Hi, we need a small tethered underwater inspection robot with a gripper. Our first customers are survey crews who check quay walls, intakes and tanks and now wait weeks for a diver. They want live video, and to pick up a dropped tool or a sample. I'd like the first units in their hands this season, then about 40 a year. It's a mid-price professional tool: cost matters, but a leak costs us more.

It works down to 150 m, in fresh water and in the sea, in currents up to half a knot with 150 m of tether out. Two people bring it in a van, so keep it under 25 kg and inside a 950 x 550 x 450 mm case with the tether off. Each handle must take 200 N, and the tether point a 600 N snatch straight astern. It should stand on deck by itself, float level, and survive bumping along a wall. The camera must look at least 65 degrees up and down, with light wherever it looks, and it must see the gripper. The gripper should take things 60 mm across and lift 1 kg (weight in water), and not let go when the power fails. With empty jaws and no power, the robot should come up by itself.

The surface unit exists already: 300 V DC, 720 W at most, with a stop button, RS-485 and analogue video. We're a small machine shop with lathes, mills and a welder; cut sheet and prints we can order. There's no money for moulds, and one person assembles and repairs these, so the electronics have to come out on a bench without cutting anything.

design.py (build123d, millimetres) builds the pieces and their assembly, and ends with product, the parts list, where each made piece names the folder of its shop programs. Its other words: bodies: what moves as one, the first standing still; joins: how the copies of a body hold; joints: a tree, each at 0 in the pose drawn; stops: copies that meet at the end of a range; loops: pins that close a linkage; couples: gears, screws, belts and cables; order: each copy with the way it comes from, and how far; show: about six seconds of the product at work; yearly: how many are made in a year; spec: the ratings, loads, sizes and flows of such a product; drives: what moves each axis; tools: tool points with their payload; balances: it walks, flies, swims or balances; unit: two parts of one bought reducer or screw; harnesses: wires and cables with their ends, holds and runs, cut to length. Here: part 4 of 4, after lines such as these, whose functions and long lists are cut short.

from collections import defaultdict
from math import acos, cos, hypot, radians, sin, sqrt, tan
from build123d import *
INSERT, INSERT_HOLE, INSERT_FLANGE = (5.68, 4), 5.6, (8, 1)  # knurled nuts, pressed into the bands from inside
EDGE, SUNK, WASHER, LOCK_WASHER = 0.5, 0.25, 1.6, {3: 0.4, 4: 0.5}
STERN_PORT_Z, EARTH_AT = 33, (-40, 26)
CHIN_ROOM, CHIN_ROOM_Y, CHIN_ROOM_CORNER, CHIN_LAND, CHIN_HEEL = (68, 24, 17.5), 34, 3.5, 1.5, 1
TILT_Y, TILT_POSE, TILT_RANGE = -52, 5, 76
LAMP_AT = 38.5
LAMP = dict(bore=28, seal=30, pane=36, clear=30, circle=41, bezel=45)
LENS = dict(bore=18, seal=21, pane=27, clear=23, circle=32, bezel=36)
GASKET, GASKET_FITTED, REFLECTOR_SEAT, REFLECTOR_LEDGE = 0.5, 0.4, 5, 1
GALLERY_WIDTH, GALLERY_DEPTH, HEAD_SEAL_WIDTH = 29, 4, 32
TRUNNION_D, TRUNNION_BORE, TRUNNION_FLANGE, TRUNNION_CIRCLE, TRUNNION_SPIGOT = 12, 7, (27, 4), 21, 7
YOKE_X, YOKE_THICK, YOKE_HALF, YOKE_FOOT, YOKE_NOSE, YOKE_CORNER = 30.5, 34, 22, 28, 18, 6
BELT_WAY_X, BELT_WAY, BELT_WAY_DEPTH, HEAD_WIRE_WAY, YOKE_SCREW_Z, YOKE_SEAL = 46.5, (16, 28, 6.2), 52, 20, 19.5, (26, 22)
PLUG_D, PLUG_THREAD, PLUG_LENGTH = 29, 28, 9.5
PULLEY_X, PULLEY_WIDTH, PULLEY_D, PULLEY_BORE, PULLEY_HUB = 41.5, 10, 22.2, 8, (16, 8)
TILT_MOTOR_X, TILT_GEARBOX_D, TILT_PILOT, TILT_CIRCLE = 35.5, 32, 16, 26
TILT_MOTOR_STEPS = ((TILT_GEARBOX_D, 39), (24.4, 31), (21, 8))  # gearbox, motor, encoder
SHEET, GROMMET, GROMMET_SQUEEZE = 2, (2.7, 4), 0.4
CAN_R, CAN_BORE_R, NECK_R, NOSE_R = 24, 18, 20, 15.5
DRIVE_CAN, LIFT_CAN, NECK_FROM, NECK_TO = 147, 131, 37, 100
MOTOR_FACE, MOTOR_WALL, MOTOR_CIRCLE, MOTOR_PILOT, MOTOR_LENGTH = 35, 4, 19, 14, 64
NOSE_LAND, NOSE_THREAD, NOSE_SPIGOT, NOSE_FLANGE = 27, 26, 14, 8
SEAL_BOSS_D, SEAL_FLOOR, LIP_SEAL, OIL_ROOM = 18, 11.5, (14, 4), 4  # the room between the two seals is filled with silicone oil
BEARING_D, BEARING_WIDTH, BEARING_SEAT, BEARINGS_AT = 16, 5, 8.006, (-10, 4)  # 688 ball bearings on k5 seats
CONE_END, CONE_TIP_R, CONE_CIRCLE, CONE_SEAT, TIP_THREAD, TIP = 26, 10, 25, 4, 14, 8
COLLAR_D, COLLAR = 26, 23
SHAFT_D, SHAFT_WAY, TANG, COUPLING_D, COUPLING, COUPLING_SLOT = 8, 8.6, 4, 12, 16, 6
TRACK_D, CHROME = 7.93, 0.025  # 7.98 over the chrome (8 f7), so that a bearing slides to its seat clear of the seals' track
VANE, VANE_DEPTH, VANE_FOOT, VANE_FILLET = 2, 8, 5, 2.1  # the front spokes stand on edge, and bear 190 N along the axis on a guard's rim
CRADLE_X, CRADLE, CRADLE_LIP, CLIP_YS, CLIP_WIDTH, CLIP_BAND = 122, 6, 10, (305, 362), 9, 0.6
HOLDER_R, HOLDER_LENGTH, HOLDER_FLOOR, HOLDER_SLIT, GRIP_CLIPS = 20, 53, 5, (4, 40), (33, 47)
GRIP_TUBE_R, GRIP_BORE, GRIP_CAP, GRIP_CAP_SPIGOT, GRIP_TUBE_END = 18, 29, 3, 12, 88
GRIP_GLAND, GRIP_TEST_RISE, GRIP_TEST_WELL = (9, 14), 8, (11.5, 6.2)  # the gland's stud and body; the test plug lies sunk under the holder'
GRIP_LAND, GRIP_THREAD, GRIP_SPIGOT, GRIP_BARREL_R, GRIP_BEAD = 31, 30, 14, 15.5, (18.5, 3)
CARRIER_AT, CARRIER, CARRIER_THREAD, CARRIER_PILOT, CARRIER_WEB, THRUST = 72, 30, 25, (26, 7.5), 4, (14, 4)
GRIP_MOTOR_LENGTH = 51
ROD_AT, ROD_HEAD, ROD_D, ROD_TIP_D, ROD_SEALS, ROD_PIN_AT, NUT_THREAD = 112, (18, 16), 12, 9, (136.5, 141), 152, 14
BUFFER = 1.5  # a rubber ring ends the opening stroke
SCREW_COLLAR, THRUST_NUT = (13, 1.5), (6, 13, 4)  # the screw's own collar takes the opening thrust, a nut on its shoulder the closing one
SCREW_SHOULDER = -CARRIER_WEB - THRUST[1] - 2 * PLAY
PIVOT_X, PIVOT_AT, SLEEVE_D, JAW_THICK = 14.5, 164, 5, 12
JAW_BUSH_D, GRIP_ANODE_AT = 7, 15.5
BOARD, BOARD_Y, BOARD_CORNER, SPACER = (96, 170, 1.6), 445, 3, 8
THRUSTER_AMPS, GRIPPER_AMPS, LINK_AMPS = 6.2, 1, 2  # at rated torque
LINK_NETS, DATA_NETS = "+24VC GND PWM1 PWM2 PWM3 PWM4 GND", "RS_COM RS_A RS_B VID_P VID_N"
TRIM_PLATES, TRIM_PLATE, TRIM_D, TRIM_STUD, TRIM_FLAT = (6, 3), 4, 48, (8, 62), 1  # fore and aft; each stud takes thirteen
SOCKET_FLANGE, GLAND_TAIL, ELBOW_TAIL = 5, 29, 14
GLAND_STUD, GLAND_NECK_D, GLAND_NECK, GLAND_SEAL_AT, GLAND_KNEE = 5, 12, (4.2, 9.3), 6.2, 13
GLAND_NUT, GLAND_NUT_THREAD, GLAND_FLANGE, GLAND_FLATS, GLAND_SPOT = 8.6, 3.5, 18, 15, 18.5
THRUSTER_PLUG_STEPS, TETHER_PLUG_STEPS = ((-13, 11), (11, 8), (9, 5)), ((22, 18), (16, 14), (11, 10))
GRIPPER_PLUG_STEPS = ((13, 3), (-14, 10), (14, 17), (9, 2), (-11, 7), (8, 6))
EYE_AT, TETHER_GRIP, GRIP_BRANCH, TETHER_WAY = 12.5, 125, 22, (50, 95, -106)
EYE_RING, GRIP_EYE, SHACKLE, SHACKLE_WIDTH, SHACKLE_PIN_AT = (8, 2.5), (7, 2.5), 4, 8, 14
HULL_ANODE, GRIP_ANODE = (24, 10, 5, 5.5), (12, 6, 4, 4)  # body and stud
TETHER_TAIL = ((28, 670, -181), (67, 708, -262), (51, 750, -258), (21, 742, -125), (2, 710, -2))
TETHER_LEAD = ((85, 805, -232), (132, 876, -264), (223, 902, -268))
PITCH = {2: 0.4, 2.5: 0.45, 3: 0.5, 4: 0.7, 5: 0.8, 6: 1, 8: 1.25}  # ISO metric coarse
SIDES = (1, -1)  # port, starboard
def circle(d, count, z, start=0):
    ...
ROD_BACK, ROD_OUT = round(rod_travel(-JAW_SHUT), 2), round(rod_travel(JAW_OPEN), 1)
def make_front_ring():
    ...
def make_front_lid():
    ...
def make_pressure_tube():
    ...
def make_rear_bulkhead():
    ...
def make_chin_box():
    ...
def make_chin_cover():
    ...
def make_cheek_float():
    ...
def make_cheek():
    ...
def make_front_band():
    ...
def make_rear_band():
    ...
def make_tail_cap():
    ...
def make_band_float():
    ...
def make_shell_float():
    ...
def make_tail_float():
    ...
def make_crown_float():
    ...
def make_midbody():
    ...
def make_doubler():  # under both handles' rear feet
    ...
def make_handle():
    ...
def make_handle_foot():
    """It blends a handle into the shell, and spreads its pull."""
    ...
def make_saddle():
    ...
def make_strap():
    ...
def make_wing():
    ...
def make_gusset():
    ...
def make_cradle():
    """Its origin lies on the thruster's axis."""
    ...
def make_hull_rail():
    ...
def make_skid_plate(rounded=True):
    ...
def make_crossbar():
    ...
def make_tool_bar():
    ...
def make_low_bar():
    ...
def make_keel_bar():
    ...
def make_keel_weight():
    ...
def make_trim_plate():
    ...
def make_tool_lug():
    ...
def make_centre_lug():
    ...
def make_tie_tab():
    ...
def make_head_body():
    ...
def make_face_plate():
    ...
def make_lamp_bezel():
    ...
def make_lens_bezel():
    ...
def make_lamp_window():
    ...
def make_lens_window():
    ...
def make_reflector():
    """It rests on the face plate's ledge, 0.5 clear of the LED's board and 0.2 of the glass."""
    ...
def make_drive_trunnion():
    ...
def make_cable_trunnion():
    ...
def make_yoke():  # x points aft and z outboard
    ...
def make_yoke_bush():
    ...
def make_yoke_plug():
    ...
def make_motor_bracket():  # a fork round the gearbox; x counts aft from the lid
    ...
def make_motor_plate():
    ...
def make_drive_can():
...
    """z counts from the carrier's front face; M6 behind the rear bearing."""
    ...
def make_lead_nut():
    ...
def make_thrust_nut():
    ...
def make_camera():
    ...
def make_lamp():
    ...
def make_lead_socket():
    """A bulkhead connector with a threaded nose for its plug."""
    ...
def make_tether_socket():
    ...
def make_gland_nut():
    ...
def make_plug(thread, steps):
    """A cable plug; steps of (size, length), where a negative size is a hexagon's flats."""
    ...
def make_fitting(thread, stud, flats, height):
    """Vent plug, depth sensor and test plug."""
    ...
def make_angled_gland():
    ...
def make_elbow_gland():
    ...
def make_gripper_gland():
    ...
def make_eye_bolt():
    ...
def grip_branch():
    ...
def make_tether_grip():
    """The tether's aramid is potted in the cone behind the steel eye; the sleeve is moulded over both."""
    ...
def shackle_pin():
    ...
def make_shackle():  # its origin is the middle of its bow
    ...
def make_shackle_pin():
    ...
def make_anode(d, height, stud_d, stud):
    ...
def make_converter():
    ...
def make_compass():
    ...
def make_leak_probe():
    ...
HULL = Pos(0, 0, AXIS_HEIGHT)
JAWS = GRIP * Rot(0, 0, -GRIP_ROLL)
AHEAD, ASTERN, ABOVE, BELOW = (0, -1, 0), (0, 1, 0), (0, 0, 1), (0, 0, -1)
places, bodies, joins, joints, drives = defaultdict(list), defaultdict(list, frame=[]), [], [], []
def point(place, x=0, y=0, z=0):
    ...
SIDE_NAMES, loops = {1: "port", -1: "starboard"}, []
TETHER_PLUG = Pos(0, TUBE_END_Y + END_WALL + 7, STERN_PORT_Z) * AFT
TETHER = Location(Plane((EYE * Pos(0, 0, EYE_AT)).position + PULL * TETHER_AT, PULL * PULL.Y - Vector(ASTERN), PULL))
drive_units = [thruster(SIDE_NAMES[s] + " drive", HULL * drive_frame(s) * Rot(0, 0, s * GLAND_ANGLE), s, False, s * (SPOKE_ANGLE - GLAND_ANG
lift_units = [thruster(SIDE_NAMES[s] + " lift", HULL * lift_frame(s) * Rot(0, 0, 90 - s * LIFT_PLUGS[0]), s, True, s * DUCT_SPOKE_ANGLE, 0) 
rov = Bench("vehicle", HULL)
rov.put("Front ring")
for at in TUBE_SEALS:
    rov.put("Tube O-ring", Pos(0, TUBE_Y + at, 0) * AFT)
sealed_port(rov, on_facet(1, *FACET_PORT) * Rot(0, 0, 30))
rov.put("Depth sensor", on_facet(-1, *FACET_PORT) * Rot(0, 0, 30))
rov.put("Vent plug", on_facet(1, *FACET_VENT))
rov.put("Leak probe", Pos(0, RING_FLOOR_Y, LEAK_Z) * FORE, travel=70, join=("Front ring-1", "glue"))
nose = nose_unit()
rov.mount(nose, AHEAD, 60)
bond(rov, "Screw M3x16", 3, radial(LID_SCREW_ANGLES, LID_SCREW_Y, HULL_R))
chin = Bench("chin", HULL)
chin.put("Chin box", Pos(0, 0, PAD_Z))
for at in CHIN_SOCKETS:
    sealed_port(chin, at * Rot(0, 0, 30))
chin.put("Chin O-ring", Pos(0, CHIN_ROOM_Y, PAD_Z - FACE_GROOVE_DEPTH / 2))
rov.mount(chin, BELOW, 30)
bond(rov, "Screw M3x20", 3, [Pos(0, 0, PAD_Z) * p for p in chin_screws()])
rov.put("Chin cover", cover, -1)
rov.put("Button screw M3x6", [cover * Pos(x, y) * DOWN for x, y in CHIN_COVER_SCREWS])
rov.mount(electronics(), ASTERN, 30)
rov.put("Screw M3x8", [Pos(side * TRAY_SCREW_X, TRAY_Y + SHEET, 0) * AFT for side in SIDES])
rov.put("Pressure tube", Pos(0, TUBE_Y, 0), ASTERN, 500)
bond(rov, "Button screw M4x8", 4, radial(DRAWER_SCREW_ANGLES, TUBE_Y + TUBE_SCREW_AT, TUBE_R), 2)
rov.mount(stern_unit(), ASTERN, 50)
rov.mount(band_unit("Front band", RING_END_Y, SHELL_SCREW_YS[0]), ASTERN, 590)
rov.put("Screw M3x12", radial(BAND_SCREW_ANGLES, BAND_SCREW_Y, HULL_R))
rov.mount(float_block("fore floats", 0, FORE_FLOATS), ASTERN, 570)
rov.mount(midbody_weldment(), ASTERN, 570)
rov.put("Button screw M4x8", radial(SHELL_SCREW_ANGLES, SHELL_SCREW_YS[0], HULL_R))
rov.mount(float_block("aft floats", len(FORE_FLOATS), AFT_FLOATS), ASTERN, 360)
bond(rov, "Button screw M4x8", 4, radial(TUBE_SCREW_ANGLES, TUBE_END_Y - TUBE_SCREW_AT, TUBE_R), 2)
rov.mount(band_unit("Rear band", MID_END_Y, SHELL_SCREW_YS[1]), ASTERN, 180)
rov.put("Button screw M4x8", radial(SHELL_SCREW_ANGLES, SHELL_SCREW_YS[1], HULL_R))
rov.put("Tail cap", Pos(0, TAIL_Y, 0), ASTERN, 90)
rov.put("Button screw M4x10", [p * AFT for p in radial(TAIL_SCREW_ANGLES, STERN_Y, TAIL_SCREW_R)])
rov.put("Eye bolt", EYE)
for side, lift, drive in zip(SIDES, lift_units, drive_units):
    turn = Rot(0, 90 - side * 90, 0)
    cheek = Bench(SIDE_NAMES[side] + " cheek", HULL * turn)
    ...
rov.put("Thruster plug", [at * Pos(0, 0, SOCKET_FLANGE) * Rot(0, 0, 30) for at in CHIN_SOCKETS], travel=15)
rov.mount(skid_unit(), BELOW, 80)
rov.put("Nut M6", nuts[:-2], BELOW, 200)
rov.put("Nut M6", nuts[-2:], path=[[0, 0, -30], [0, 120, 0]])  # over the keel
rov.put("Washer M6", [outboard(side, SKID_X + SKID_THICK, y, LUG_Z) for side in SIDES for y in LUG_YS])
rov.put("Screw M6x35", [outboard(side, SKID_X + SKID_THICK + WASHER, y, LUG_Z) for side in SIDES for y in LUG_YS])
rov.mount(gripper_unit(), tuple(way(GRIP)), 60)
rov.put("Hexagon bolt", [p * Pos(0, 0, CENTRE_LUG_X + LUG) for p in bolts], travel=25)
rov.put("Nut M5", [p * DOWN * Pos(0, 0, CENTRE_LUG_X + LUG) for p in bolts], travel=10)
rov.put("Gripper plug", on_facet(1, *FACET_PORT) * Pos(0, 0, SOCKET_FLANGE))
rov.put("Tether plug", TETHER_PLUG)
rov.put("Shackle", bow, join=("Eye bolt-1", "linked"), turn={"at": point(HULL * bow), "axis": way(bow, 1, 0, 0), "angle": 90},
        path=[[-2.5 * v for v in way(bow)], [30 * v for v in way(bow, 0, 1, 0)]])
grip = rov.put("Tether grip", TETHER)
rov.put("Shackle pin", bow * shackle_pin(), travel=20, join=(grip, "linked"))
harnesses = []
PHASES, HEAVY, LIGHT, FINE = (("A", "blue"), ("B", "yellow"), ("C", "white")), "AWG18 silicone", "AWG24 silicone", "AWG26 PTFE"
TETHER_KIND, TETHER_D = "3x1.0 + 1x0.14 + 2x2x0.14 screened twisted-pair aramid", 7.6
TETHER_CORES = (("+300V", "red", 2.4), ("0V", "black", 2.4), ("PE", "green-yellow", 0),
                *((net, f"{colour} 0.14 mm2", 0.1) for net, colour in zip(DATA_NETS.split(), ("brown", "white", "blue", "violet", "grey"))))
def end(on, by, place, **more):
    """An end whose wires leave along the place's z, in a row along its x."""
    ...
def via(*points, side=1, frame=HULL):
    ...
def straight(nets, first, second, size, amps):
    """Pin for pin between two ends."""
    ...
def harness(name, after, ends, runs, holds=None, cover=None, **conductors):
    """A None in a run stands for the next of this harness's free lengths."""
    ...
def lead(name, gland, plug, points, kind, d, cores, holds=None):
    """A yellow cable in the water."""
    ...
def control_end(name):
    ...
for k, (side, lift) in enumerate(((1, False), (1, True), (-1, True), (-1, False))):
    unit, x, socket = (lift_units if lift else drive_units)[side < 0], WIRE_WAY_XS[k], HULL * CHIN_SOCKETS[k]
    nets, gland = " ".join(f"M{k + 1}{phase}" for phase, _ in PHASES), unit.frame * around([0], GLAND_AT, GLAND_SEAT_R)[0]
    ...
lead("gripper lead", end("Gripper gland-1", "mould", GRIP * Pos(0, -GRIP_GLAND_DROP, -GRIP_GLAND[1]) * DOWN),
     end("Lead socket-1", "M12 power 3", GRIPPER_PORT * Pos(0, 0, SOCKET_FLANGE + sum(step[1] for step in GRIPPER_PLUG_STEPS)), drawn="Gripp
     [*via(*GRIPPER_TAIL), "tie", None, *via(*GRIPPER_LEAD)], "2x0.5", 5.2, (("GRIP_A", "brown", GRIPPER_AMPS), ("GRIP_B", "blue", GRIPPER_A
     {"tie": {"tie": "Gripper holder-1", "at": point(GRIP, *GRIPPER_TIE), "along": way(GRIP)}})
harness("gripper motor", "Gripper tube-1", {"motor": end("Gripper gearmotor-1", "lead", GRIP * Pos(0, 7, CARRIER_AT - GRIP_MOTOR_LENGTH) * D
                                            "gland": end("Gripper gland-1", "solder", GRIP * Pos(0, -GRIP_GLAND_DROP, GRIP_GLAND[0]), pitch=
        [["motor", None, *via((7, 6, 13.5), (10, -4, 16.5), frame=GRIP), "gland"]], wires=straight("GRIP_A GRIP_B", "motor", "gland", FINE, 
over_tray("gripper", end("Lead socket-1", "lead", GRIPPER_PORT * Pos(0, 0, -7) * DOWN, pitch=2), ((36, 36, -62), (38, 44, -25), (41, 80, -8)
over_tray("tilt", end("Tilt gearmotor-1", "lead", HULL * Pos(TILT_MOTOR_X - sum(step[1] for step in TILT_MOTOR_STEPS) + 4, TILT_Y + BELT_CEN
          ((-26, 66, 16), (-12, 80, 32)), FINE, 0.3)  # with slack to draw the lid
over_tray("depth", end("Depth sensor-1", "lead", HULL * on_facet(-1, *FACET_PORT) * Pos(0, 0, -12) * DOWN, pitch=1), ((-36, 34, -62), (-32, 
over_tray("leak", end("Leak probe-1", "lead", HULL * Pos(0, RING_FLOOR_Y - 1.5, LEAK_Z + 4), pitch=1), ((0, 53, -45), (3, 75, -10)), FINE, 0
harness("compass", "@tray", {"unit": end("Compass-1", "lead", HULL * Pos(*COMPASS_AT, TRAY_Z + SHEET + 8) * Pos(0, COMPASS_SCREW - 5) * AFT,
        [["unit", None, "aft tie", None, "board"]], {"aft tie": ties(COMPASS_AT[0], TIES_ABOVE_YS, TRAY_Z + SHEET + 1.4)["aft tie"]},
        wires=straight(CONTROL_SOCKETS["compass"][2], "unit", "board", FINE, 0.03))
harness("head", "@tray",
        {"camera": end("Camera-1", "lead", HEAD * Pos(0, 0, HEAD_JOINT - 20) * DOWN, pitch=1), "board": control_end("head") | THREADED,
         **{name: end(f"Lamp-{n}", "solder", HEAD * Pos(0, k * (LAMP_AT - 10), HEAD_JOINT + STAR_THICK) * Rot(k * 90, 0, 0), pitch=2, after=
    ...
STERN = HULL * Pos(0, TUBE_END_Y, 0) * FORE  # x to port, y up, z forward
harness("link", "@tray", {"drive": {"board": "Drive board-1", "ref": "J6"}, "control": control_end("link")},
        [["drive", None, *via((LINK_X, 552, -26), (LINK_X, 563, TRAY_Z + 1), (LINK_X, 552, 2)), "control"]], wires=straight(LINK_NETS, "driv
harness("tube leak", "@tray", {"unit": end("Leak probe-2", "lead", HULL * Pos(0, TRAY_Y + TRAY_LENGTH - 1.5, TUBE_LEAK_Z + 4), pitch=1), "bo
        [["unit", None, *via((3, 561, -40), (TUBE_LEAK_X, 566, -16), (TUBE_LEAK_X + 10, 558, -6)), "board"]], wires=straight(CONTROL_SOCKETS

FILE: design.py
# The two leads to the rear bulkhead are coiled, so that it is plugged and unplugged 200 mm clear of the tube
harness("24 V", "@tray", {"converter": end("Converter-1", "XT60", STERN * Pos(5, 0, 11)), "board": {"board": "Drive board-1", "ref": "J5"}},
        [["board", None, *via((-17, 573, -33), (10, 580, -38), (36, 580, -18), (38, 575, 14), (26, 555, 38), (8, 533, 30)), "converter"]],
        wires=[[net, f"converter.{k}", f"board.{k}", f"AWG12 silicone {colour}", 4 * THRUSTER_AMPS + LINK_AMPS] for k, (net, colour) in enumerate((("GND", "black"), ("+24V", "red")), 1)])
harness("data", "@tray", {"socket": end("Tether socket-1", "JST PH 5", STERN * Pos(0, STERN_PORT_Z + 3)), "board": control_end("data")},
        [["board", None, *via((-18, 552, 6), (-34, 545, 24), (-38, 505, 30), (-26, 480, 40), (-16, 510, 50), (-8, 565, 44)), "socket"]], cover="twisted",
        wires=straight(DATA_NETS, "socket", "board", LIGHT, 0.1))
harness("300 V", "Tether socket-1", {"socket": end("Tether socket-1", "solder", STERN * Pos(0, STERN_PORT_Z - 4), pitch=5), "converter": end("Converter-1", "lead", STERN * Pos(32, 11, 11), pitch=5)},
        [["socket", None, *via((16, 20, 26), frame=STERN), "converter"]], wires=[[net, f"socket.{k}", f"converter.{k}", f"1.0 mm2 silicone 600 V {colour}", amps] for k, (net, colour, amps) in enumerate(TETHER_CORES[:2], 1)])
harness("earth", "Tether socket-1", {"socket": end("Tether socket-1", "solder", STERN * Pos(-6.5, STERN_PORT_Z - 1.5)),
                                     "stud": {"on": "Earth screw-1", "by": "ring M4", "at": point(STERN, *EARTH_AT, 0.5), "out": [1, 0, 0], "row": list(AHEAD)}},
        [["socket", None, *via((-14, 30, 18), frame=STERN), "stud"]], wires=[["PE", "socket.1", "stud.1", "1.0 mm2 silicone green-yellow"]])
lead("tether tail", end("Tether grip-1", "mould", HULL * TETHER * grip_branch() * Pos(0, 0, GRIP_BRANCH)),
     end("Tether socket-1", "M17 8", HULL * TETHER_PLUG * Pos(0, 0, sum(step[1] for step in TETHER_PLUG_STEPS)), drawn="Tether plug-1"), via(*TETHER_TAIL), TETHER_KIND, TETHER_D, TETHER_CORES)
lead("tether", end("Tether grip-1", "mould", HULL * TETHER * Pos(0, 0, TETHER_GRIP)), {"by": "open", "at": point(HULL, *TETHER_LEAD[-1]), "out": [-1, 0, 0]},
     via(*TETHER_LEAD[:-1]), TETHER_KIND, TETHER_D, TETHER_CORES)


# ---------------------------------------------------------------- pieces

def thread(male, d, start, end, pitch=1, at=Location()):
    return {"male": male, "d": d, "pitch": pitch, "from": point(at, z=start), "to": point(at, z=end)}


def tapped(at, d):
    return [thread(False, d, 0, -6, PITCH[d], place) for place in at]


def bought(name, finish, grams, *threads, **more):
    return {"bought": name, "finish": finish, "grams": grams, **({"threads": list(threads)} if threads else {}), **more}


ALUMINIUM, SHEET_ALLOY, STAINLESS = "aluminium 6061-T6", "aluminium 5052-H32", "stainless steel 316"
GREY, BRIGHT, YELLOW, STEEL, BLACK = "#4f5b5b anodised aluminium", "#8c9094 anodised aluminium", "#f2ac00 paint", "stainless steel", "#1b1b20 plastic"
MADE = (
    (ALUMINIUM, GREY, "Front ring, Pressure tube, Rear bulkhead, Tail cap, Chin box, Head body, Face plate, Lamp bezel, Lens bezel, Yoke, Yoke plug, "
                      "Thruster cap, Seal cone, Front spider, Gripper holder, Gripper tube, Gripper cap, Gripper barrel, Clevis, Tongue jaw, Forked jaw"),
    (ALUMINIUM, "#26282c anodised aluminium", "Front lid"),
    (ALUMINIUM, BRIGHT, "Drive can, Lift can, Bearing housing, Duct collar"),
    (ALUMINIUM, "aluminium", "Motor carrier, Bearing spacer, Motor bracket"),
    (ALUMINIUM, "polished aluminium", "Reflector"),
    (ALUMINIUM, YELLOW, "Handle, Handle foot, Saddle, Cradle, Crossbar, Tool bar"),  # the handles are annealed to be bent and stay so
    (SHEET_ALLOY, YELLOW, "Midbody, Strap, Wing, Gusset, Hull rail, Tool lug, Centre lug, Tie tab, Doubler"),
    (SHEET_ALLOY, GREY, "Chin cover"),
    (SHEET_ALLOY, "aluminium", "Motor plate, Tray"),
    (STAINLESS, STEEL, "Drive trunnion, Cable trunnion, Drive shaft, Lift shaft, Coupling, Guard spider, Duct spider, Push rod, Pivot sleeve, Lantern ring, Keel weight, Trim plate"),
    (STAINLESS, YELLOW, "Low bar, Keel bar"),
    ("phosphor bronze", "bronze", "Jaw link"),
    ("HDPE", BLACK, "Cheek, Front band, Rear band"),
    ("HDPE", "#f1eee8 plastic", "Skid plate"),
    ("acetal (POM)", "white plastic", "Yoke bush, Tray ring"),
    ("PA12", "#26262b plastic", "Guard, Duct"),
    ("PA12", YELLOW, "Right propeller, Left propeller"),
    ("foam", "#303034 plastic", "Band float, Shell float, Crown float, Tail float, Cheek float"),  # rigid closed-cell PVC of 200 kg/m3 for 30 bar
    ("FR4", "green plastic", "Drive board, Control board"),
)
pieces = {name: {"folder": name.lower().replace(" ", "_"), "material": material, "finish": finish} for material, finish, names in MADE for name in names.split(", ")}

THREADS = {
    "Drive can": [thread(False, NOSE_THREAD, DRIVE_CAN - 7, DRIVE_CAN - NOSE_SPIGOT - 2)],
    "Lift can": [thread(False, NOSE_THREAD, LIFT_CAN - 7, LIFT_CAN - NOSE_SPIGOT - 2)],
    "Bearing housing": [thread(True, NOSE_THREAD, -NOSE_SPIGOT, -8)],
    "Seal cone": [thread(True, TIP_THREAD, TIP, 2, at=Pos(0, 0, CONE_END - NOSE_FLANGE))],
    "Duct collar": [thread(False, TIP_THREAD, 2.5, TIP + 2), thread(True, TIP_THREAD, COLLAR + TIP, COLLAR + 2)],
    "Front spider": [thread(False, TIP_THREAD, 2, VANE_DEPTH)],
    "Yoke": [thread(False, PLUG_THREAD, YOKE_THICK - 4.5, YOKE_THICK - PLUG_LENGTH - 2)],
    "Yoke plug": [thread(True, PLUG_THREAD, -PLUG_LENGTH, -6)],
    "Gripper tube": [thread(False, GRIP_THREAD, -7, -GRIP_SPIGOT - 2, at=Pos(0, 0, GRIP_TUBE_END - GRIP_CAP))],
    "Gripper barrel": [thread(True, GRIP_THREAD, -GRIP_SPIGOT, -8), thread(False, CARRIER_THREAD, 0, 10, at=Pos(0, 0, CARRIER_PILOT[1] - GRIP_SPIGOT))],
    "Motor carrier": [thread(True, CARRIER_THREAD, 17, 11)],
}
for name, threads in THREADS.items():
    pieces[name]["threads"] = threads

STANDARD = {
    **{name: "ISO4762 " + name.split()[-1] for name in places if name.startswith("Screw M")},
    **{name: "ISO7380 " + name.split()[-1] for name in places if name.startswith("Button screw")},
    **{name: "ISO10511 " + name.split()[-1] for name in places if name.startswith("Nut M")},
    **{name: "ISO7089 " + name.split()[-1] for name in places if name.startswith("Washer M")},
    **{name: "ISO2338 " + name.split()[-1] for name in places if name.startswith("Pin 3x")},
    "Hexagon bolt": "ISO4017 M5x25", "Countersunk screw": "ISO10642 M2.5x8", "Set screw": "ISO4026 M3x3", "Pin plug": "ISO4026 M4x4", "Earth screw": "ISO4762 M4x6",
    "Pulley screw": "ISO4026 M4x4",
}
# Bore and cord as fitted; the nearest smaller catalogue bore is bought
O_RINGS = {"Tube": (128.5, 3.5), "Lid": (180, 2.5), "Cap": (33.5, 1.5), "Nose": (24.5, 1.5), "Shaft": (9.5, 1.5), "Plug": (26.5, 1.5), "Port": (10, 1.5),
           "Gland": (GLAND_NECK_D, 1.5), "Lamp": (LAMP["seal"], 1.5), "Lens": (LENS["seal"], 1.5), "Barrel": (28.5, 1.5), "Gripper": (26.5, 1.5)}
pieces |= {name: {"bought": size, "material": STAINLESS, "finish": STEEL} for name, size in STANDARD.items()}
pieces |= {f"Bearing {ring} ring": {"bought": "BEARING 688", "material": "stainless steel 440C", "finish": STEEL} for ring in ("outer", "inner")}  # races and balls of 58 HRC
pieces |= {name + " O-ring": {"bought": f"ORING {bore}x{cord}", "material": "rubber NBR", "finish": "black rubber"} for name, (bore, cord) in O_RINGS.items()}

THRUSTER_MOTOR = "brushless motor 24 V 120 W, 35 mm, with 4:1 planetary gearbox, 2500 rpm"
TILT_MOTOR = "DC motor 12 V 3 W with Hall encoder and 32 mm 300:1 planetary gearbox, 8 mm shaft in ball bearings for 250 N radial"
GRIP_MOTOR = "coreless DC motor 12 V 12 W, 25 mm, with 64:1 steel planetary gearbox, 0.5 N m at 100 rpm, 1 N m intermittent"
LEAD_SCREW, THRUST_BEARING = "lead screw Tr8x1.5 with collar, machined end and bronze nut", "thrust ball bearing F8-14M, 8 x 14 x 4"
pieces |= {  # lip seals and plain bushes come oversize and are drawn as pressed in
    "Thruster gearmotor": bought(THRUSTER_MOTOR, "blackened steel", 226, *tapped(circle(MOTOR_CIRCLE, 4, 0), 2.5)),
    "Thruster gearmotor output": bought(THRUSTER_MOTOR, "steel", 4),
    "Tilt gearmotor": bought(TILT_MOTOR, "steel", 215, *tapped(circle(TILT_CIRCLE, 4, 0, 45), 3)),
    "Tilt gearmotor output": bought(TILT_MOTOR, "steel", 12.5),
    "Gripper gearmotor": bought(GRIP_MOTOR, "steel", 120, *tapped(circle(MOTOR_CIRCLE, 2, 0), 2.5)),
    "Gripper gearmotor output": bought(GRIP_MOTOR, "steel", 4),
    "Lead screw": bought(LEAD_SCREW, STEEL, 15, thread(True, THRUST_NUT[0], SCREW_SHOULDER - THRUST_NUT[2], SCREW_SHOULDER)),
    "Thrust nut": bought("slotted round nut M6, 13 x 4, A4", STEEL, 3, thread(False, THRUST_NUT[0], 0, THRUST_NUT[2]), material=STAINLESS),
    "Rod buffer": bought("buffer washer 11.5 x 18 x 1.5, NBR 90 Shore A", "black rubber", 0.3, material="rubber NBR"),
    "Lead nut": bought(LEAD_SCREW, "bronze", 8, thread(True, NUT_THREAD, 9, 0)),
    "Thrust bearing": bought(THRUST_BEARING, "steel", 1.5),
    "Thrust washer": bought(THRUST_BEARING, "steel", 0.8),
    "Head pulley": bought("timing pulley GT3 3 mm, 24 teeth, no flanges, 8 mm D bore", "aluminium", 8),
    "Motor pulley": bought("timing pulley GT3 3 mm, 24 teeth, flanged, 8 mm bore", "aluminium", 14, thread(False, 4, 0, -4, PITCH[4], pulley_screw(PULLEY_HUB[0] / 2))),
    "Pulley washer": bought("wide washer 3.2 x 12 x 1, A4", STEEL, 0.8, material=STAINLESS),
    "Tilt belt": bought("timing belt GT3 3 mm, 246 x 9, glass cord", "black rubber", 5, material="rubber CR"),
    "Circlip": bought("internal circlip DIN 472 16 x 1", STEEL, 0.6, flexible=True),
    "Lip seal": bought("rotary shaft seal 8 x 14 x 4, spring-loaded PTFE lip in an FKM jacket, 50 bar", "black rubber", 0.7, material="rubber FKM"),
    "Shaft bush": bought("polymer plain bush 8 x 10 x 8, water lubricated", "grey plastic", 0.3, material="acetal (POM)"),
    "Jaw bush": bought("polymer plain bush 5 x 7 x 12, water lubricated", "grey plastic", 0.3, material="acetal (POM)"),
    "Band insert": bought("flanged press-in insert M4 for plastics, knurled, A4", STEEL, 0.7, thread(False, 4, -INSERT[1], INSERT_FLANGE[1], PITCH[4]), material=STAINLESS),
    "Head O-ring": bought("O-ring 81 x 1.5 NBR", "black rubber", 0.6, material="rubber NBR"),
    "Yoke O-ring": bought("O-ring 38 x 1.5 NBR", "black rubber", 0.3, material="rubber NBR"),
    "Chin O-ring": bought("O-ring 59 x 1.5 NBR", "black rubber", 0.4, material="rubber NBR"),
    "Trunnion grommet": bought("slit clamping grommet 7 x 2.7, silicone", "black rubber", 0.15, material="silicone"),
    "Lid grommet": bought("slit clamping grommet 20 x 2.7, silicone", "black rubber", 1.4, material="silicone"),
    "Thruster clip": bought("worm-drive hose clip 40-60 x 9, A4", STEEL, 15, material=STAINLESS, flexible=True),
    "Gripper clip": bought("worm-drive hose clip 32-50 x 9, A4", STEEL, 12, material=STAINLESS),
    "Spacer": bought("hexagon spacer M3 x 8, female", "brass", 1.3, thread(False, 3, 0, SPACER, 0.5)),
    "Stud spacer": bought("hexagon spacer M3 x 8, male and female", "brass", 1.7, thread(False, 3, SPACER, 3, 0.5), thread(True, 3, 0, -6, 0.5)),
    "Earth lock washer": bought("toothed lock washer DIN 6798 A 4.3, A4", STEEL, 0.1, material=STAINLESS),
    "Small lock washer": bought("toothed lock washer DIN 6798 A 3.2, A4", STEEL, 0.05, material=STAINLESS),
    "Link pin": bought("pull dowel 3 h6 x 12 with M2 thread, A4", STEEL, 0.6, material=STAINLESS),
    "Trim stud": bought("stud bolt DIN 976 M6 x 70, A4", STEEL, 11, thread(True, 6, 0, -TRIM_STUD[0]), thread(True, 6, TRIM_STUD[1], 0), material=STAINLESS),
    "Lamp gasket": bought("flat gasket 30 x 36 x 0.5, silicone", "black rubber", 0.2, material="silicone"),
    "Lens gasket": bought("flat gasket 23 x 27 x 0.5, silicone", "black rubber", 0.1, material="silicone"),
    "Lamp window": bought("toughened glass disc 36 x 5, ground to 0.05 and polished", "clear", 12.7, material="glass"),
    "Lens window": bought("toughened glass disc 27 x 5, ground to 0.05 and polished", "clear", 7.2, material="glass"),
    "Camera": bought("camera module 1080p AHD with M12 lens, 12 V 1 W", "black plastic", 14),
    "Lamp": bought("white LED on aluminium star board, 6 V 8 W, 1000 lm", "white plastic", 2),
    "Converter": bought("isolated DC converter 300 V to 24 V, 800 W, fused, chassis mount", "aluminium", 145),
    "Compass": bought("attitude and heading sensor, 9 axes, UART, 3.3 V", "black plastic", 15),
    "Leak probe": bought("leak sensor probe", "blue plastic", 1),
    "Depth sensor": bought("depth sensor 30 bar, I2C, M10 x 1 with face seal", STEEL, 14, thread(True, 10, 0, -12), material=STAINLESS),
    "Vent plug": bought("vacuum vent plug M10 x 1 with face seal", GREY, 7, thread(True, 10, 0, -12), material=ALUMINIUM),
    "Test plug": bought("test plug M5 with face seal", STEEL, 2, thread(True, 5, 0, -5, 0.8), material=STAINLESS),
    "Lead socket": bought("underwater bulkhead socket, 3 pins 10 A, M10 x 1 with face seal", STEEL, 13, thread(True, 10, 0, -7), thread(True, 10, SOCKET_FLANGE + 8, SOCKET_FLANGE), material=STAINLESS),
    "Thruster plug": bought("underwater cable plug, 3 pins 10 A, hexagon sleeve", STEEL, 14, thread(False, 10, 0, 8), material=STAINLESS),
    "Gripper plug": bought("underwater cable plug, 3 pins 10 A, with gland", STEEL, 30, thread(False, 10, 0, 8), material=STAINLESS),
    "Tether socket": bought("underwater bulkhead socket, 8 pins 600 V, screened, M16 x 1.5 with face seal", STEEL, 40, thread(True, 16, 0, -12, 1.5), thread(True, 16, 15, 7, 1.5), material=STAINLESS),
    "Tether plug": bought("underwater cable plug, 8 pins 600 V, screened", "black plastic", 30, thread(False, 16, 0, 8, 1.5)),
    "Angled gland": bought("potted cable penetrator, 45 degrees, adjustable stud M10 x 1 with grooved neck", GREY, 16, thread(True, 10, GLAND_NECK[0], -GLAND_STUD), material=ALUMINIUM),
    "Elbow gland": bought("potted cable penetrator, 90 degrees, adjustable stud M10 x 1 with grooved neck", GREY, 9, thread(True, 10, GLAND_NECK[0], -GLAND_STUD), material=ALUMINIUM),
    "Gland nut": bought("sealing lock nut M10 x 1 with skirt and face groove", GREY, 2.5, thread(False, 10, 0, GLAND_NUT_THREAD), material=ALUMINIUM),
    "Gripper gland": bought("potted cable penetrator, straight, M10 x 1 with face seal", GREY, 7, thread(True, 10, 0, -GRIP_GLAND[0]), material=ALUMINIUM),
    "Eye bolt": bought("eye bolt M6, A4", STEEL, 14, thread(True, 6, 0, -9.4), material=STAINLESS),
    "Tether grip": bought("tether termination, 316 eye and potting cone for aramid, 3 kN, black moulded sleeve", "black plastic", 55, material=STAINLESS),
    "Shackle": bought("forged D shackle 4 mm, A4, 7 kN breaking", STEEL, 6, thread(False, SHACKLE, -SHACKLE, 0, PITCH[4], Rot(0, 0, 180) * shackle_pin()), material=STAINLESS),
    "Shackle pin": bought("screw pin M4 of the 4 mm shackle, A4", STEEL, 2.5, thread(True, SHACKLE, -SHACKLE, 1, PITCH[4], Pos(0, 0, -SHACKLE_WIDTH - SHACKLE)), material=STAINLESS),
    "Anode": bought("zinc anode 24 x 10 with M5 stud", "zinc", 29, thread(True, 5, 0, -HULL_ANODE[3], PITCH[5])),
    "Gripper anode": bought("zinc anode 12 x 6 with M4 stud", "zinc", 4.5, thread(True, 4, 0, -GRIP_ANODE[3], PITCH[4])),
}


def copies(name, piece):
    return [place * piece for place in places[name]]


if __name__ == "__main__":
    assembly = Compound(children=[
        *copies("Front ring", make_front_ring()),  # Front ring
        *copies("Pressure tube", make_pressure_tube()),  # Pressure tube
        *copies("Rear bulkhead", make_rear_bulkhead()),  # Rear bulkhead
        *copies("Tail cap", make_tail_cap()),  # Tail cap
        *copies("Chin box", make_chin_box()),  # Chin box
        *copies("Head body", make_head_body()),  # Head body
        *copies("Face plate", make_face_plate()),  # Face plate
        *copies("Lamp bezel", make_lamp_bezel()),  # Lamp bezel
        *copies("Lens bezel", make_lens_bezel()),  # Lens bezel
        *copies("Yoke", make_yoke()),  # Yoke
        *copies("Yoke plug", make_yoke_plug()),  # Yoke plug
        *copies("Thruster cap", make_thruster_cap()),  # Thruster cap
        *copies("Seal cone", make_seal_cone()),  # Seal cone
        *copies("Gripper holder", make_gripper_holder()),  # Gripper holder
        *copies("Gripper tube", make_gripper_tube()),  # Gripper tube
        *copies("Gripper cap", make_gripper_cap()),  # Gripper cap
        *copies("Gripper barrel", make_gripper_barrel()),  # Gripper barrel
        *copies("Clevis", make_clevis()),  # Clevis
        *copies("Tongue jaw", make_tongue_jaw()),  # Tongue jaw
        *copies("Forked jaw", make_forked_jaw()),  # Forked jaw
        *copies("Front lid", make_front_lid()),  # Front lid
        *copies("Drive can", make_drive_can()),  # Drive can
        *copies("Lift can", make_lift_can()),  # Lift can
        *copies("Bearing housing", make_bearing_housing()),  # Bearing housing
        *copies("Duct collar", make_duct_collar()),  # Duct collar
        *copies("Motor carrier", make_motor_carrier()),  # Motor carrier
        *copies("Bearing spacer", make_bearing_spacer()),  # Bearing spacer
        *copies("Reflector", make_reflector()),  # Reflector
        *copies("Handle", make_handle()),  # Handle
        *copies("Handle foot", make_handle_foot()),  # Handle foot
        *copies("Saddle", make_saddle()),  # Saddle
        *copies("Cradle", make_cradle()),  # Cradle
        *copies("Crossbar", make_crossbar()),  # Crossbar
        *copies("Tool bar", make_tool_bar()),  # Tool bar
        *copies("Keel bar", make_keel_bar()),  # Keel bar
        *copies("Midbody", make_midbody()),  # Midbody
        *copies("Strap", make_strap()),  # Strap
        *copies("Wing", make_wing()),  # Wing
        *copies("Gusset", make_gusset()),  # Gusset
        *copies("Hull rail", make_hull_rail()),  # Hull rail
        *copies("Tool lug", make_tool_lug()),  # Tool lug
        *copies("Centre lug", make_centre_lug()),  # Centre lug
        *copies("Tie tab", make_tie_tab()),  # Tie tab
        *copies("Doubler", make_doubler()),  # Doubler
        *copies("Chin cover", make_chin_cover()),  # Chin cover
        *copies("Motor bracket", make_motor_bracket()),  # Motor bracket
        *copies("Motor plate", make_motor_plate()),  # Motor plate
        *copies("Tray", make_tray()),  # Tray
        *copies("Drive trunnion", make_drive_trunnion()),  # Drive trunnion
        *copies("Cable trunnion", make_cable_trunnion()),  # Cable trunnion
        *copies("Drive shaft", make_drive_shaft()),  # Drive shaft
        *copies("Lift shaft", make_lift_shaft()),  # Lift shaft
        *copies("Coupling", make_coupling()),  # Coupling
        *copies("Front spider", make_front_spider()),  # Front spider
        *copies("Guard spider", make_guard_spider()),  # Guard spider
        *copies("Duct spider", make_duct_spider()),  # Duct spider
        *copies("Push rod", make_push_rod()),  # Push rod
        *copies("Jaw link", make_jaw_link()),  # Jaw link
        *copies("Lantern ring", make_lantern_ring()),  # Lantern ring
        *copies("Keel weight", make_keel_weight()),  # Keel weight
        *copies("Trim plate", make_trim_plate()),  # Trim plate
        *copies("Low bar", make_low_bar()),  # Low bar
        *copies("Pivot sleeve", make_pivot_sleeve()),  # Pivot sleeve
        *copies("Cheek", make_cheek()),  # Cheek

        *copies("Front band", make_front_band()),  # Front band
        *copies("Rear band", make_rear_band()),  # Rear band
        *copies("Skid plate", make_skid_plate()),  # Skid plate
        *copies("Yoke bush", make_yoke_bush()),  # Yoke bush
        *copies("Tray ring", make_tray_ring()),  # Tray ring
        *copies("Guard", make_guard()),  # Guard
        *copies("Duct", make_duct()),  # Duct
        *copies("Right propeller", make_right_propeller()),  # Right propeller
        *copies("Left propeller", make_left_propeller()),  # Left propeller
        *copies("Band float", make_band_float()),  # Band float
        *copies("Shell float", make_shell_float()),  # Shell float
        *copies("Crown float", make_crown_float()),  # Crown float
        *copies("Tail float", make_tail_float()),  # Tail float
        *copies("Cheek float", make_cheek_float()),  # Cheek float
        *copies("Drive board", make_drive_board()),  # Drive board
        *copies("Control board", make_control_board()),  # Control board
        *copies("Screw M2x8", make_cap_screw(2, 8)),  # Screw M2x8
        *copies("Screw M2.5x8", make_cap_screw(2.5, 8)),  # Screw M2.5x8
        *copies("Screw M2x12", make_cap_screw(2, 12)),  # Screw M2x12
        *copies("Screw M2x5", make_cap_screw(2, 5)),  # Screw M2x5
        *copies("Screw M2.5x12", make_cap_screw(2.5, 12)),  # Screw M2.5x12
        *copies("Screw M2x10", make_cap_screw(2, 10)),  # Screw M2x10
        *copies("Screw M4x20", make_cap_screw(4, 20)),  # Screw M4x20
        *copies("Screw M3x10", make_cap_screw(3, 10)),  # Screw M3x10
        *copies("Screw M3x16", make_cap_screw(3, 16)),  # Screw M3x16
        *copies("Screw M3x12", make_cap_screw(3, 12)),  # Screw M3x12
        *copies("Screw M3x8", make_cap_screw(3, 8)),  # Screw M3x8
        *copies("Screw M6x25", make_cap_screw(6, 25)),  # Screw M6x25
        *copies("Screw M3x20", make_cap_screw(3, 20)),  # Screw M3x20
        *copies("Screw M8x30", make_cap_screw(8, 30)),  # Screw M8x30
        *copies("Screw M6x35", make_cap_screw(6, 35)),  # Screw M6x35
        *copies("Screw M2.5x35", make_cap_screw(2.5, 35)),  # Screw M2.5x35
        *copies("Button screw M2.5x5", make_button_screw(2.5, 5)),  # Button screw M2.5x5
        *copies("Button screw M2.5x8", make_button_screw(2.5, 8)),  # Button screw M2.5x8
        *copies("Button screw M3x6", make_button_screw(3, 6)),  # Button screw M3x6
        *copies("Button screw M3x5", make_button_screw(3, 5)),  # Button screw M3x5
        *copies("Button screw M4x8", make_button_screw(4, 8)),  # Button screw M4x8
        *copies("Button screw M4x14", make_button_screw(4, 14)),  # Button screw M4x14
        *copies("Button screw M4x10", make_button_screw(4, 10)),  # Button screw M4x10
        *copies("Button screw M3x8", make_button_screw(3, 8)),  # Button screw M3x8
        *copies("Button screw M4x16", make_button_screw(4, 16)),  # Button screw M4x16
        *copies("Nut M6", make_lock_nut(6)),  # Nut M6
        *copies("Nut M3", make_lock_nut(3)),  # Nut M3
        *copies("Nut M4", make_lock_nut(4)),  # Nut M4
        *copies("Nut M8", make_lock_nut(8)),  # Nut M8
        *copies("Nut M5", make_lock_nut(5)),  # Nut M5
        *copies("Washer M6", make_ring(6.4, 12, 1.6)),  # Washer M6
        *copies("Washer M4", make_ring(4.3, 9, 0.8)),  # Washer M4
        *copies("Washer M8", make_ring(8.4, 16, 1.6)),  # Washer M8
        *copies("Pin 3x14", make_pin(14)),  # Pin 3x14
        *copies("Pin 3x12", make_pin(12)),  # Pin 3x12
        *copies("Hexagon bolt", make_hexagon_bolt()),  # Hexagon bolt
        *copies("Countersunk screw", make_countersunk_screw(2.5, 8)),  # Countersunk screw
        *copies("Set screw", make_set_screw()),  # Set screw
        *copies("Pin plug", make_set_screw(4)),  # Pin plug
        *copies("Pulley screw", make_set_screw(4)),  # Pulley screw
        *copies("Earth screw", make_cap_screw(4, 6)),  # Earth screw
        *copies("Bearing outer ring", make_race(11, BEARING_D)),  # Bearing outer ring
        *copies("Bearing inner ring", make_race(SHAFT_D, 10.9)),  # Bearing inner ring
        *copies("Tube O-ring", make_o_ring(*O_RINGS["Tube"])),  # Tube O-ring
        *copies("Lid O-ring", make_o_ring(*O_RINGS["Lid"])),  # Lid O-ring
        *copies("Cap O-ring", make_o_ring(*O_RINGS["Cap"])),  # Cap O-ring
        *copies("Nose O-ring", make_o_ring(*O_RINGS["Nose"])),  # Nose O-ring
        *copies("Shaft O-ring", make_o_ring(*O_RINGS["Shaft"])),  # Shaft O-ring
        *copies("Plug O-ring", make_o_ring(*O_RINGS["Plug"])),  # Plug O-ring
        *copies("Port O-ring", make_o_ring(*O_RINGS["Port"])),  # Port O-ring
        *copies("Gland O-ring", make_o_ring(*O_RINGS["Gland"])),  # Gland O-ring
        *copies("Lamp O-ring", make_o_ring(*O_RINGS["Lamp"])),  # Lamp O-ring
        *copies("Lens O-ring", make_o_ring(*O_RINGS["Lens"])),  # Lens O-ring
        *copies("Barrel O-ring", make_o_ring(*O_RINGS["Barrel"])),  # Barrel O-ring
        *copies("Gripper O-ring", make_o_ring(*O_RINGS["Gripper"])),  # Gripper O-ring
        *copies("Thruster gearmotor", make_gearmotor(((28, 28), (35, MOTOR_LENGTH - 28)), MOTOR_PILOT, 6, circle(MOTOR_CIRCLE, 4, 0), 2.5)),  # Thruster gearmotor
        *copies("Thruster gearmotor output", make_output(6, 10)),  # Thruster gearmotor output
        *copies("Tilt gearmotor", make_gearmotor(TILT_MOTOR_STEPS, TILT_PILOT, PULLEY_BORE, circle(TILT_CIRCLE, 4, 0, 45), 3)),  # Tilt gearmotor
        *copies("Tilt gearmotor output", make_output(PULLEY_BORE, 25)),  # Tilt gearmotor output
        *copies("Gripper gearmotor", make_gearmotor(((25, 21), (24.4, GRIP_MOTOR_LENGTH - 21)), MOTOR_PILOT, 6, circle(MOTOR_CIRCLE, 2, 0), 2.5)),  # Gripper gearmotor
        *copies("Gripper gearmotor output", make_output(6, 10)),  # Gripper gearmotor output
        *copies("Lead screw", make_lead_screw()),  # Lead screw
        *copies("Thrust nut", make_thrust_nut()),  # Thrust nut
        *copies("Rod buffer", make_ring(ROD_D - 0.5, ROD_HEAD[0], BUFFER)),  # Rod buffer
        *copies("Lead nut", make_lead_nut()),  # Lead nut
        *copies("Thrust bearing", make_ring(SHAFT_D + 0.2, THRUST[0], THRUST[1] - 1.22)),  # Thrust bearing
        *copies("Thrust washer", make_ring(SHAFT_D, THRUST[0] - 0.2, 1.2)),  # Thrust washer
        *copies("Head pulley", make_head_pulley()),  # Head pulley
        *copies("Motor pulley", make_motor_pulley()),  # Motor pulley
        *copies("Pulley washer", make_ring(3.2, 12, 1)),  # Pulley washer
        *copies("Tilt belt", make_belt()),  # Tilt belt
        *copies("Circlip", make_circlip()),  # Circlip
        *copies("Lip seal", make_ring(TRACK_D, *LIP_SEAL)),  # Lip seal
        *copies("Shaft bush", make_ring(SHAFT_D + 0.06, SHAFT_D + 2, 8)),  # Shaft bush
        *copies("Jaw bush", make_ring(SLEEVE_D, JAW_BUSH_D + 0.04, JAW_THICK)),  # Jaw bush
        *copies("Band insert", make_band_insert()),  # Band insert
        *copies("Head O-ring", make_laid_o_ring(HEAD_SEAL_WIDTH, HEAD_SEAL_WIDTH + 2 * LAMP_AT, HEAD_SEAL_WIDTH / 2)),  # Head O-ring
        *copies("Yoke O-ring", make_laid_o_ring(YOKE_SEAL[1], sum(YOKE_SEAL), YOKE_SEAL[1] / 2)),  # Yoke O-ring
        *copies("Chin O-ring", make_laid_o_ring(CHIN_ROOM[0] + 2 * CHIN_LAND, CHIN_ROOM[1] + 2 * CHIN_LAND, CHIN_ROOM_CORNER + CHIN_LAND)),  # Chin O-ring
        *copies("Trunnion grommet", make_ring(GROMMET[0], TRUNNION_BORE + GROMMET_SQUEEZE, GROMMET[1])),  # Trunnion grommet
        *copies("Lid grommet", make_ring(GROMMET[0], HEAD_WIRE_WAY + GROMMET_SQUEEZE, GROMMET[1])),  # Lid grommet
        *copies("Thruster clip", make_hose_clip(CAN_R, CRADLE_LIP)),  # Thruster clip
        *copies("Gripper clip", make_hose_clip(HOLDER_R)),  # Gripper clip
        *copies("Spacer", make_spacer(0)),  # Spacer
        *copies("Stud spacer", make_spacer(6)),  # Stud spacer
        *copies("Earth lock washer", make_ring(4.3, 8, LOCK_WASHER[4])),  # Earth lock washer
        *copies("Small lock washer", make_ring(3.2, 6, LOCK_WASHER[3])),  # Small lock washer
        *copies("Link pin", make_link_pin()),  # Link pin
        *copies("Trim stud", make_trim_stud()),  # Trim stud
        *copies("Lamp gasket", make_ring(LAMP["clear"], LAMP["pane"], GASKET)),  # Lamp gasket
        *copies("Lens gasket", make_ring(LENS["clear"], LENS["pane"], GASKET)),  # Lens gasket
        *copies("Lamp window", make_lamp_window()),  # Lamp window
        *copies("Lens window", make_lens_window()),  # Lens window
        *copies("Camera", make_camera()),  # Camera
        *copies("Lamp", make_lamp()),  # Lamp
        *copies("Converter", make_converter()),  # Converter
        *copies("Compass", make_compass()),  # Compass
        *copies("Leak probe", make_leak_probe()),  # Leak probe
        *copies("Depth sensor", make_fitting(10, 12, 15, 8)),  # Depth sensor
        *copies("Vent plug", make_fitting(10, 12, 15, 13)),  # Vent plug
        *copies("Test plug", make_fitting(5, 5, 8, 6)),  # Test plug
        *copies("Lead socket", make_lead_socket()),  # Lead socket
        *copies("Thruster plug", make_plug(10, THRUSTER_PLUG_STEPS)),  # Thruster plug
        *copies("Gripper plug", make_plug(10, GRIPPER_PLUG_STEPS)),  # Gripper plug
        *copies("Tether socket", make_tether_socket()),  # Tether socket
        *copies("Tether plug", make_plug(16, TETHER_PLUG_STEPS)),  # Tether plug
        *copies("Angled gland", make_angled_gland()),  # Angled gland
        *copies("Elbow gland", make_elbow_gland()),  # Elbow gland
        *copies("Gland nut", make_gland_nut()),  # Gland nut
        *copies("Gripper gland", make_gripper_gland()),  # Gripper gland
        *copies("Eye bolt", make_eye_bolt()),  # Eye bolt
        *copies("Tether grip", make_tether_grip()),  # Tether grip
        *copies("Shackle", make_shackle()),  # Shackle
        *copies("Shackle pin", make_shackle_pin()),  # Shackle pin
        *copies("Anode", make_anode(*HULL_ANODE)),  # Anode
        *copies("Gripper anode", make_anode(*GRIP_ANODE)),  # Gripper anode
    ])

product = {
    "name": "Small inspection ROV with gripper",
    "yearly": 40,
    "pieces": pieces,
    "bodies": dict(bodies),
    "joins": joins,  # threads without a lock nut also get threadlocker, which keeps the sea from between steel and aluminium
    "joints": joints,
    "loops": loops,
    "couples": [
        {"follows": "tilt motor", "drive": "tilt", "between": ["Motor pulley-1", "Head pulley-1"], "belt": "Tilt belt-1"},
        {"follows": "lead screw", "drive": "grip", "ratio": -360 / 1.5, "between": ["Lead screw-1", "Lead nut-1"], "unit": True},
    ],
    "stops": [
        {"joint": "grip", "at": ROD_OUT, "between": ["Rod buffer-1", "Gripper barrel-1"]},  # the controller stops as the current rises
        {"joint": "grip", "at": ROD_BACK, "between": ["Tongue jaw-1", "Forked jaw-1"]},
        *({"joint": "tilt", "at": k * TILT_RANGE - TILT_POSE, "between": ["Head body-1", "Front lid-1"]} for k in SIDES),  # the encoder is zeroed on the upper one, at half torque
    ],
    "drives": drives,
    "tools": [{"on": "Clevis-1", "at": point(JAWS, z=PIVOT_AT + 50), "payload_kg": 1}],
    "balances": True,  # it swims
    "harnesses": harnesses,
    "order": rov.steps,
    "show": [
        {"light": True, "seconds": 0.4},
        {"move": {"port lift": 720, "starboard lift": -720, "tilt": 40}, "seconds": 1.3},
        {"move": {"port drive": 1080, "starboard drive": -1080, "tilt": -55, "grip": ROD_OUT}, "seconds": 1.8},
        {"move": {"grip": ROD_BACK}, "seconds": 1.5},
        {"move": {"port drive": 0, "starboard drive": 0, "port lift": 0, "starboard lift": 0, "tilt": 0}, "seconds": 1.5},
    ],
    "spec": {
        "grams": 20000,
        "volts": 300,
        "watts": 720,
        "ip": 68,  # to 150 m, that is 15 bar from outside
        "work": [{"drive": "grip", "by": "motor", "out": "port jaw", "travel": 31, "newtons": 2100, "rated": 600}],
        "loads": [{"on": "Handle-1", "newtons": 200, "way": list(ABOVE)}, {"on": "Eye bolt-1", "newtons": 600, "way": list(ASTERN)}],
    },
}
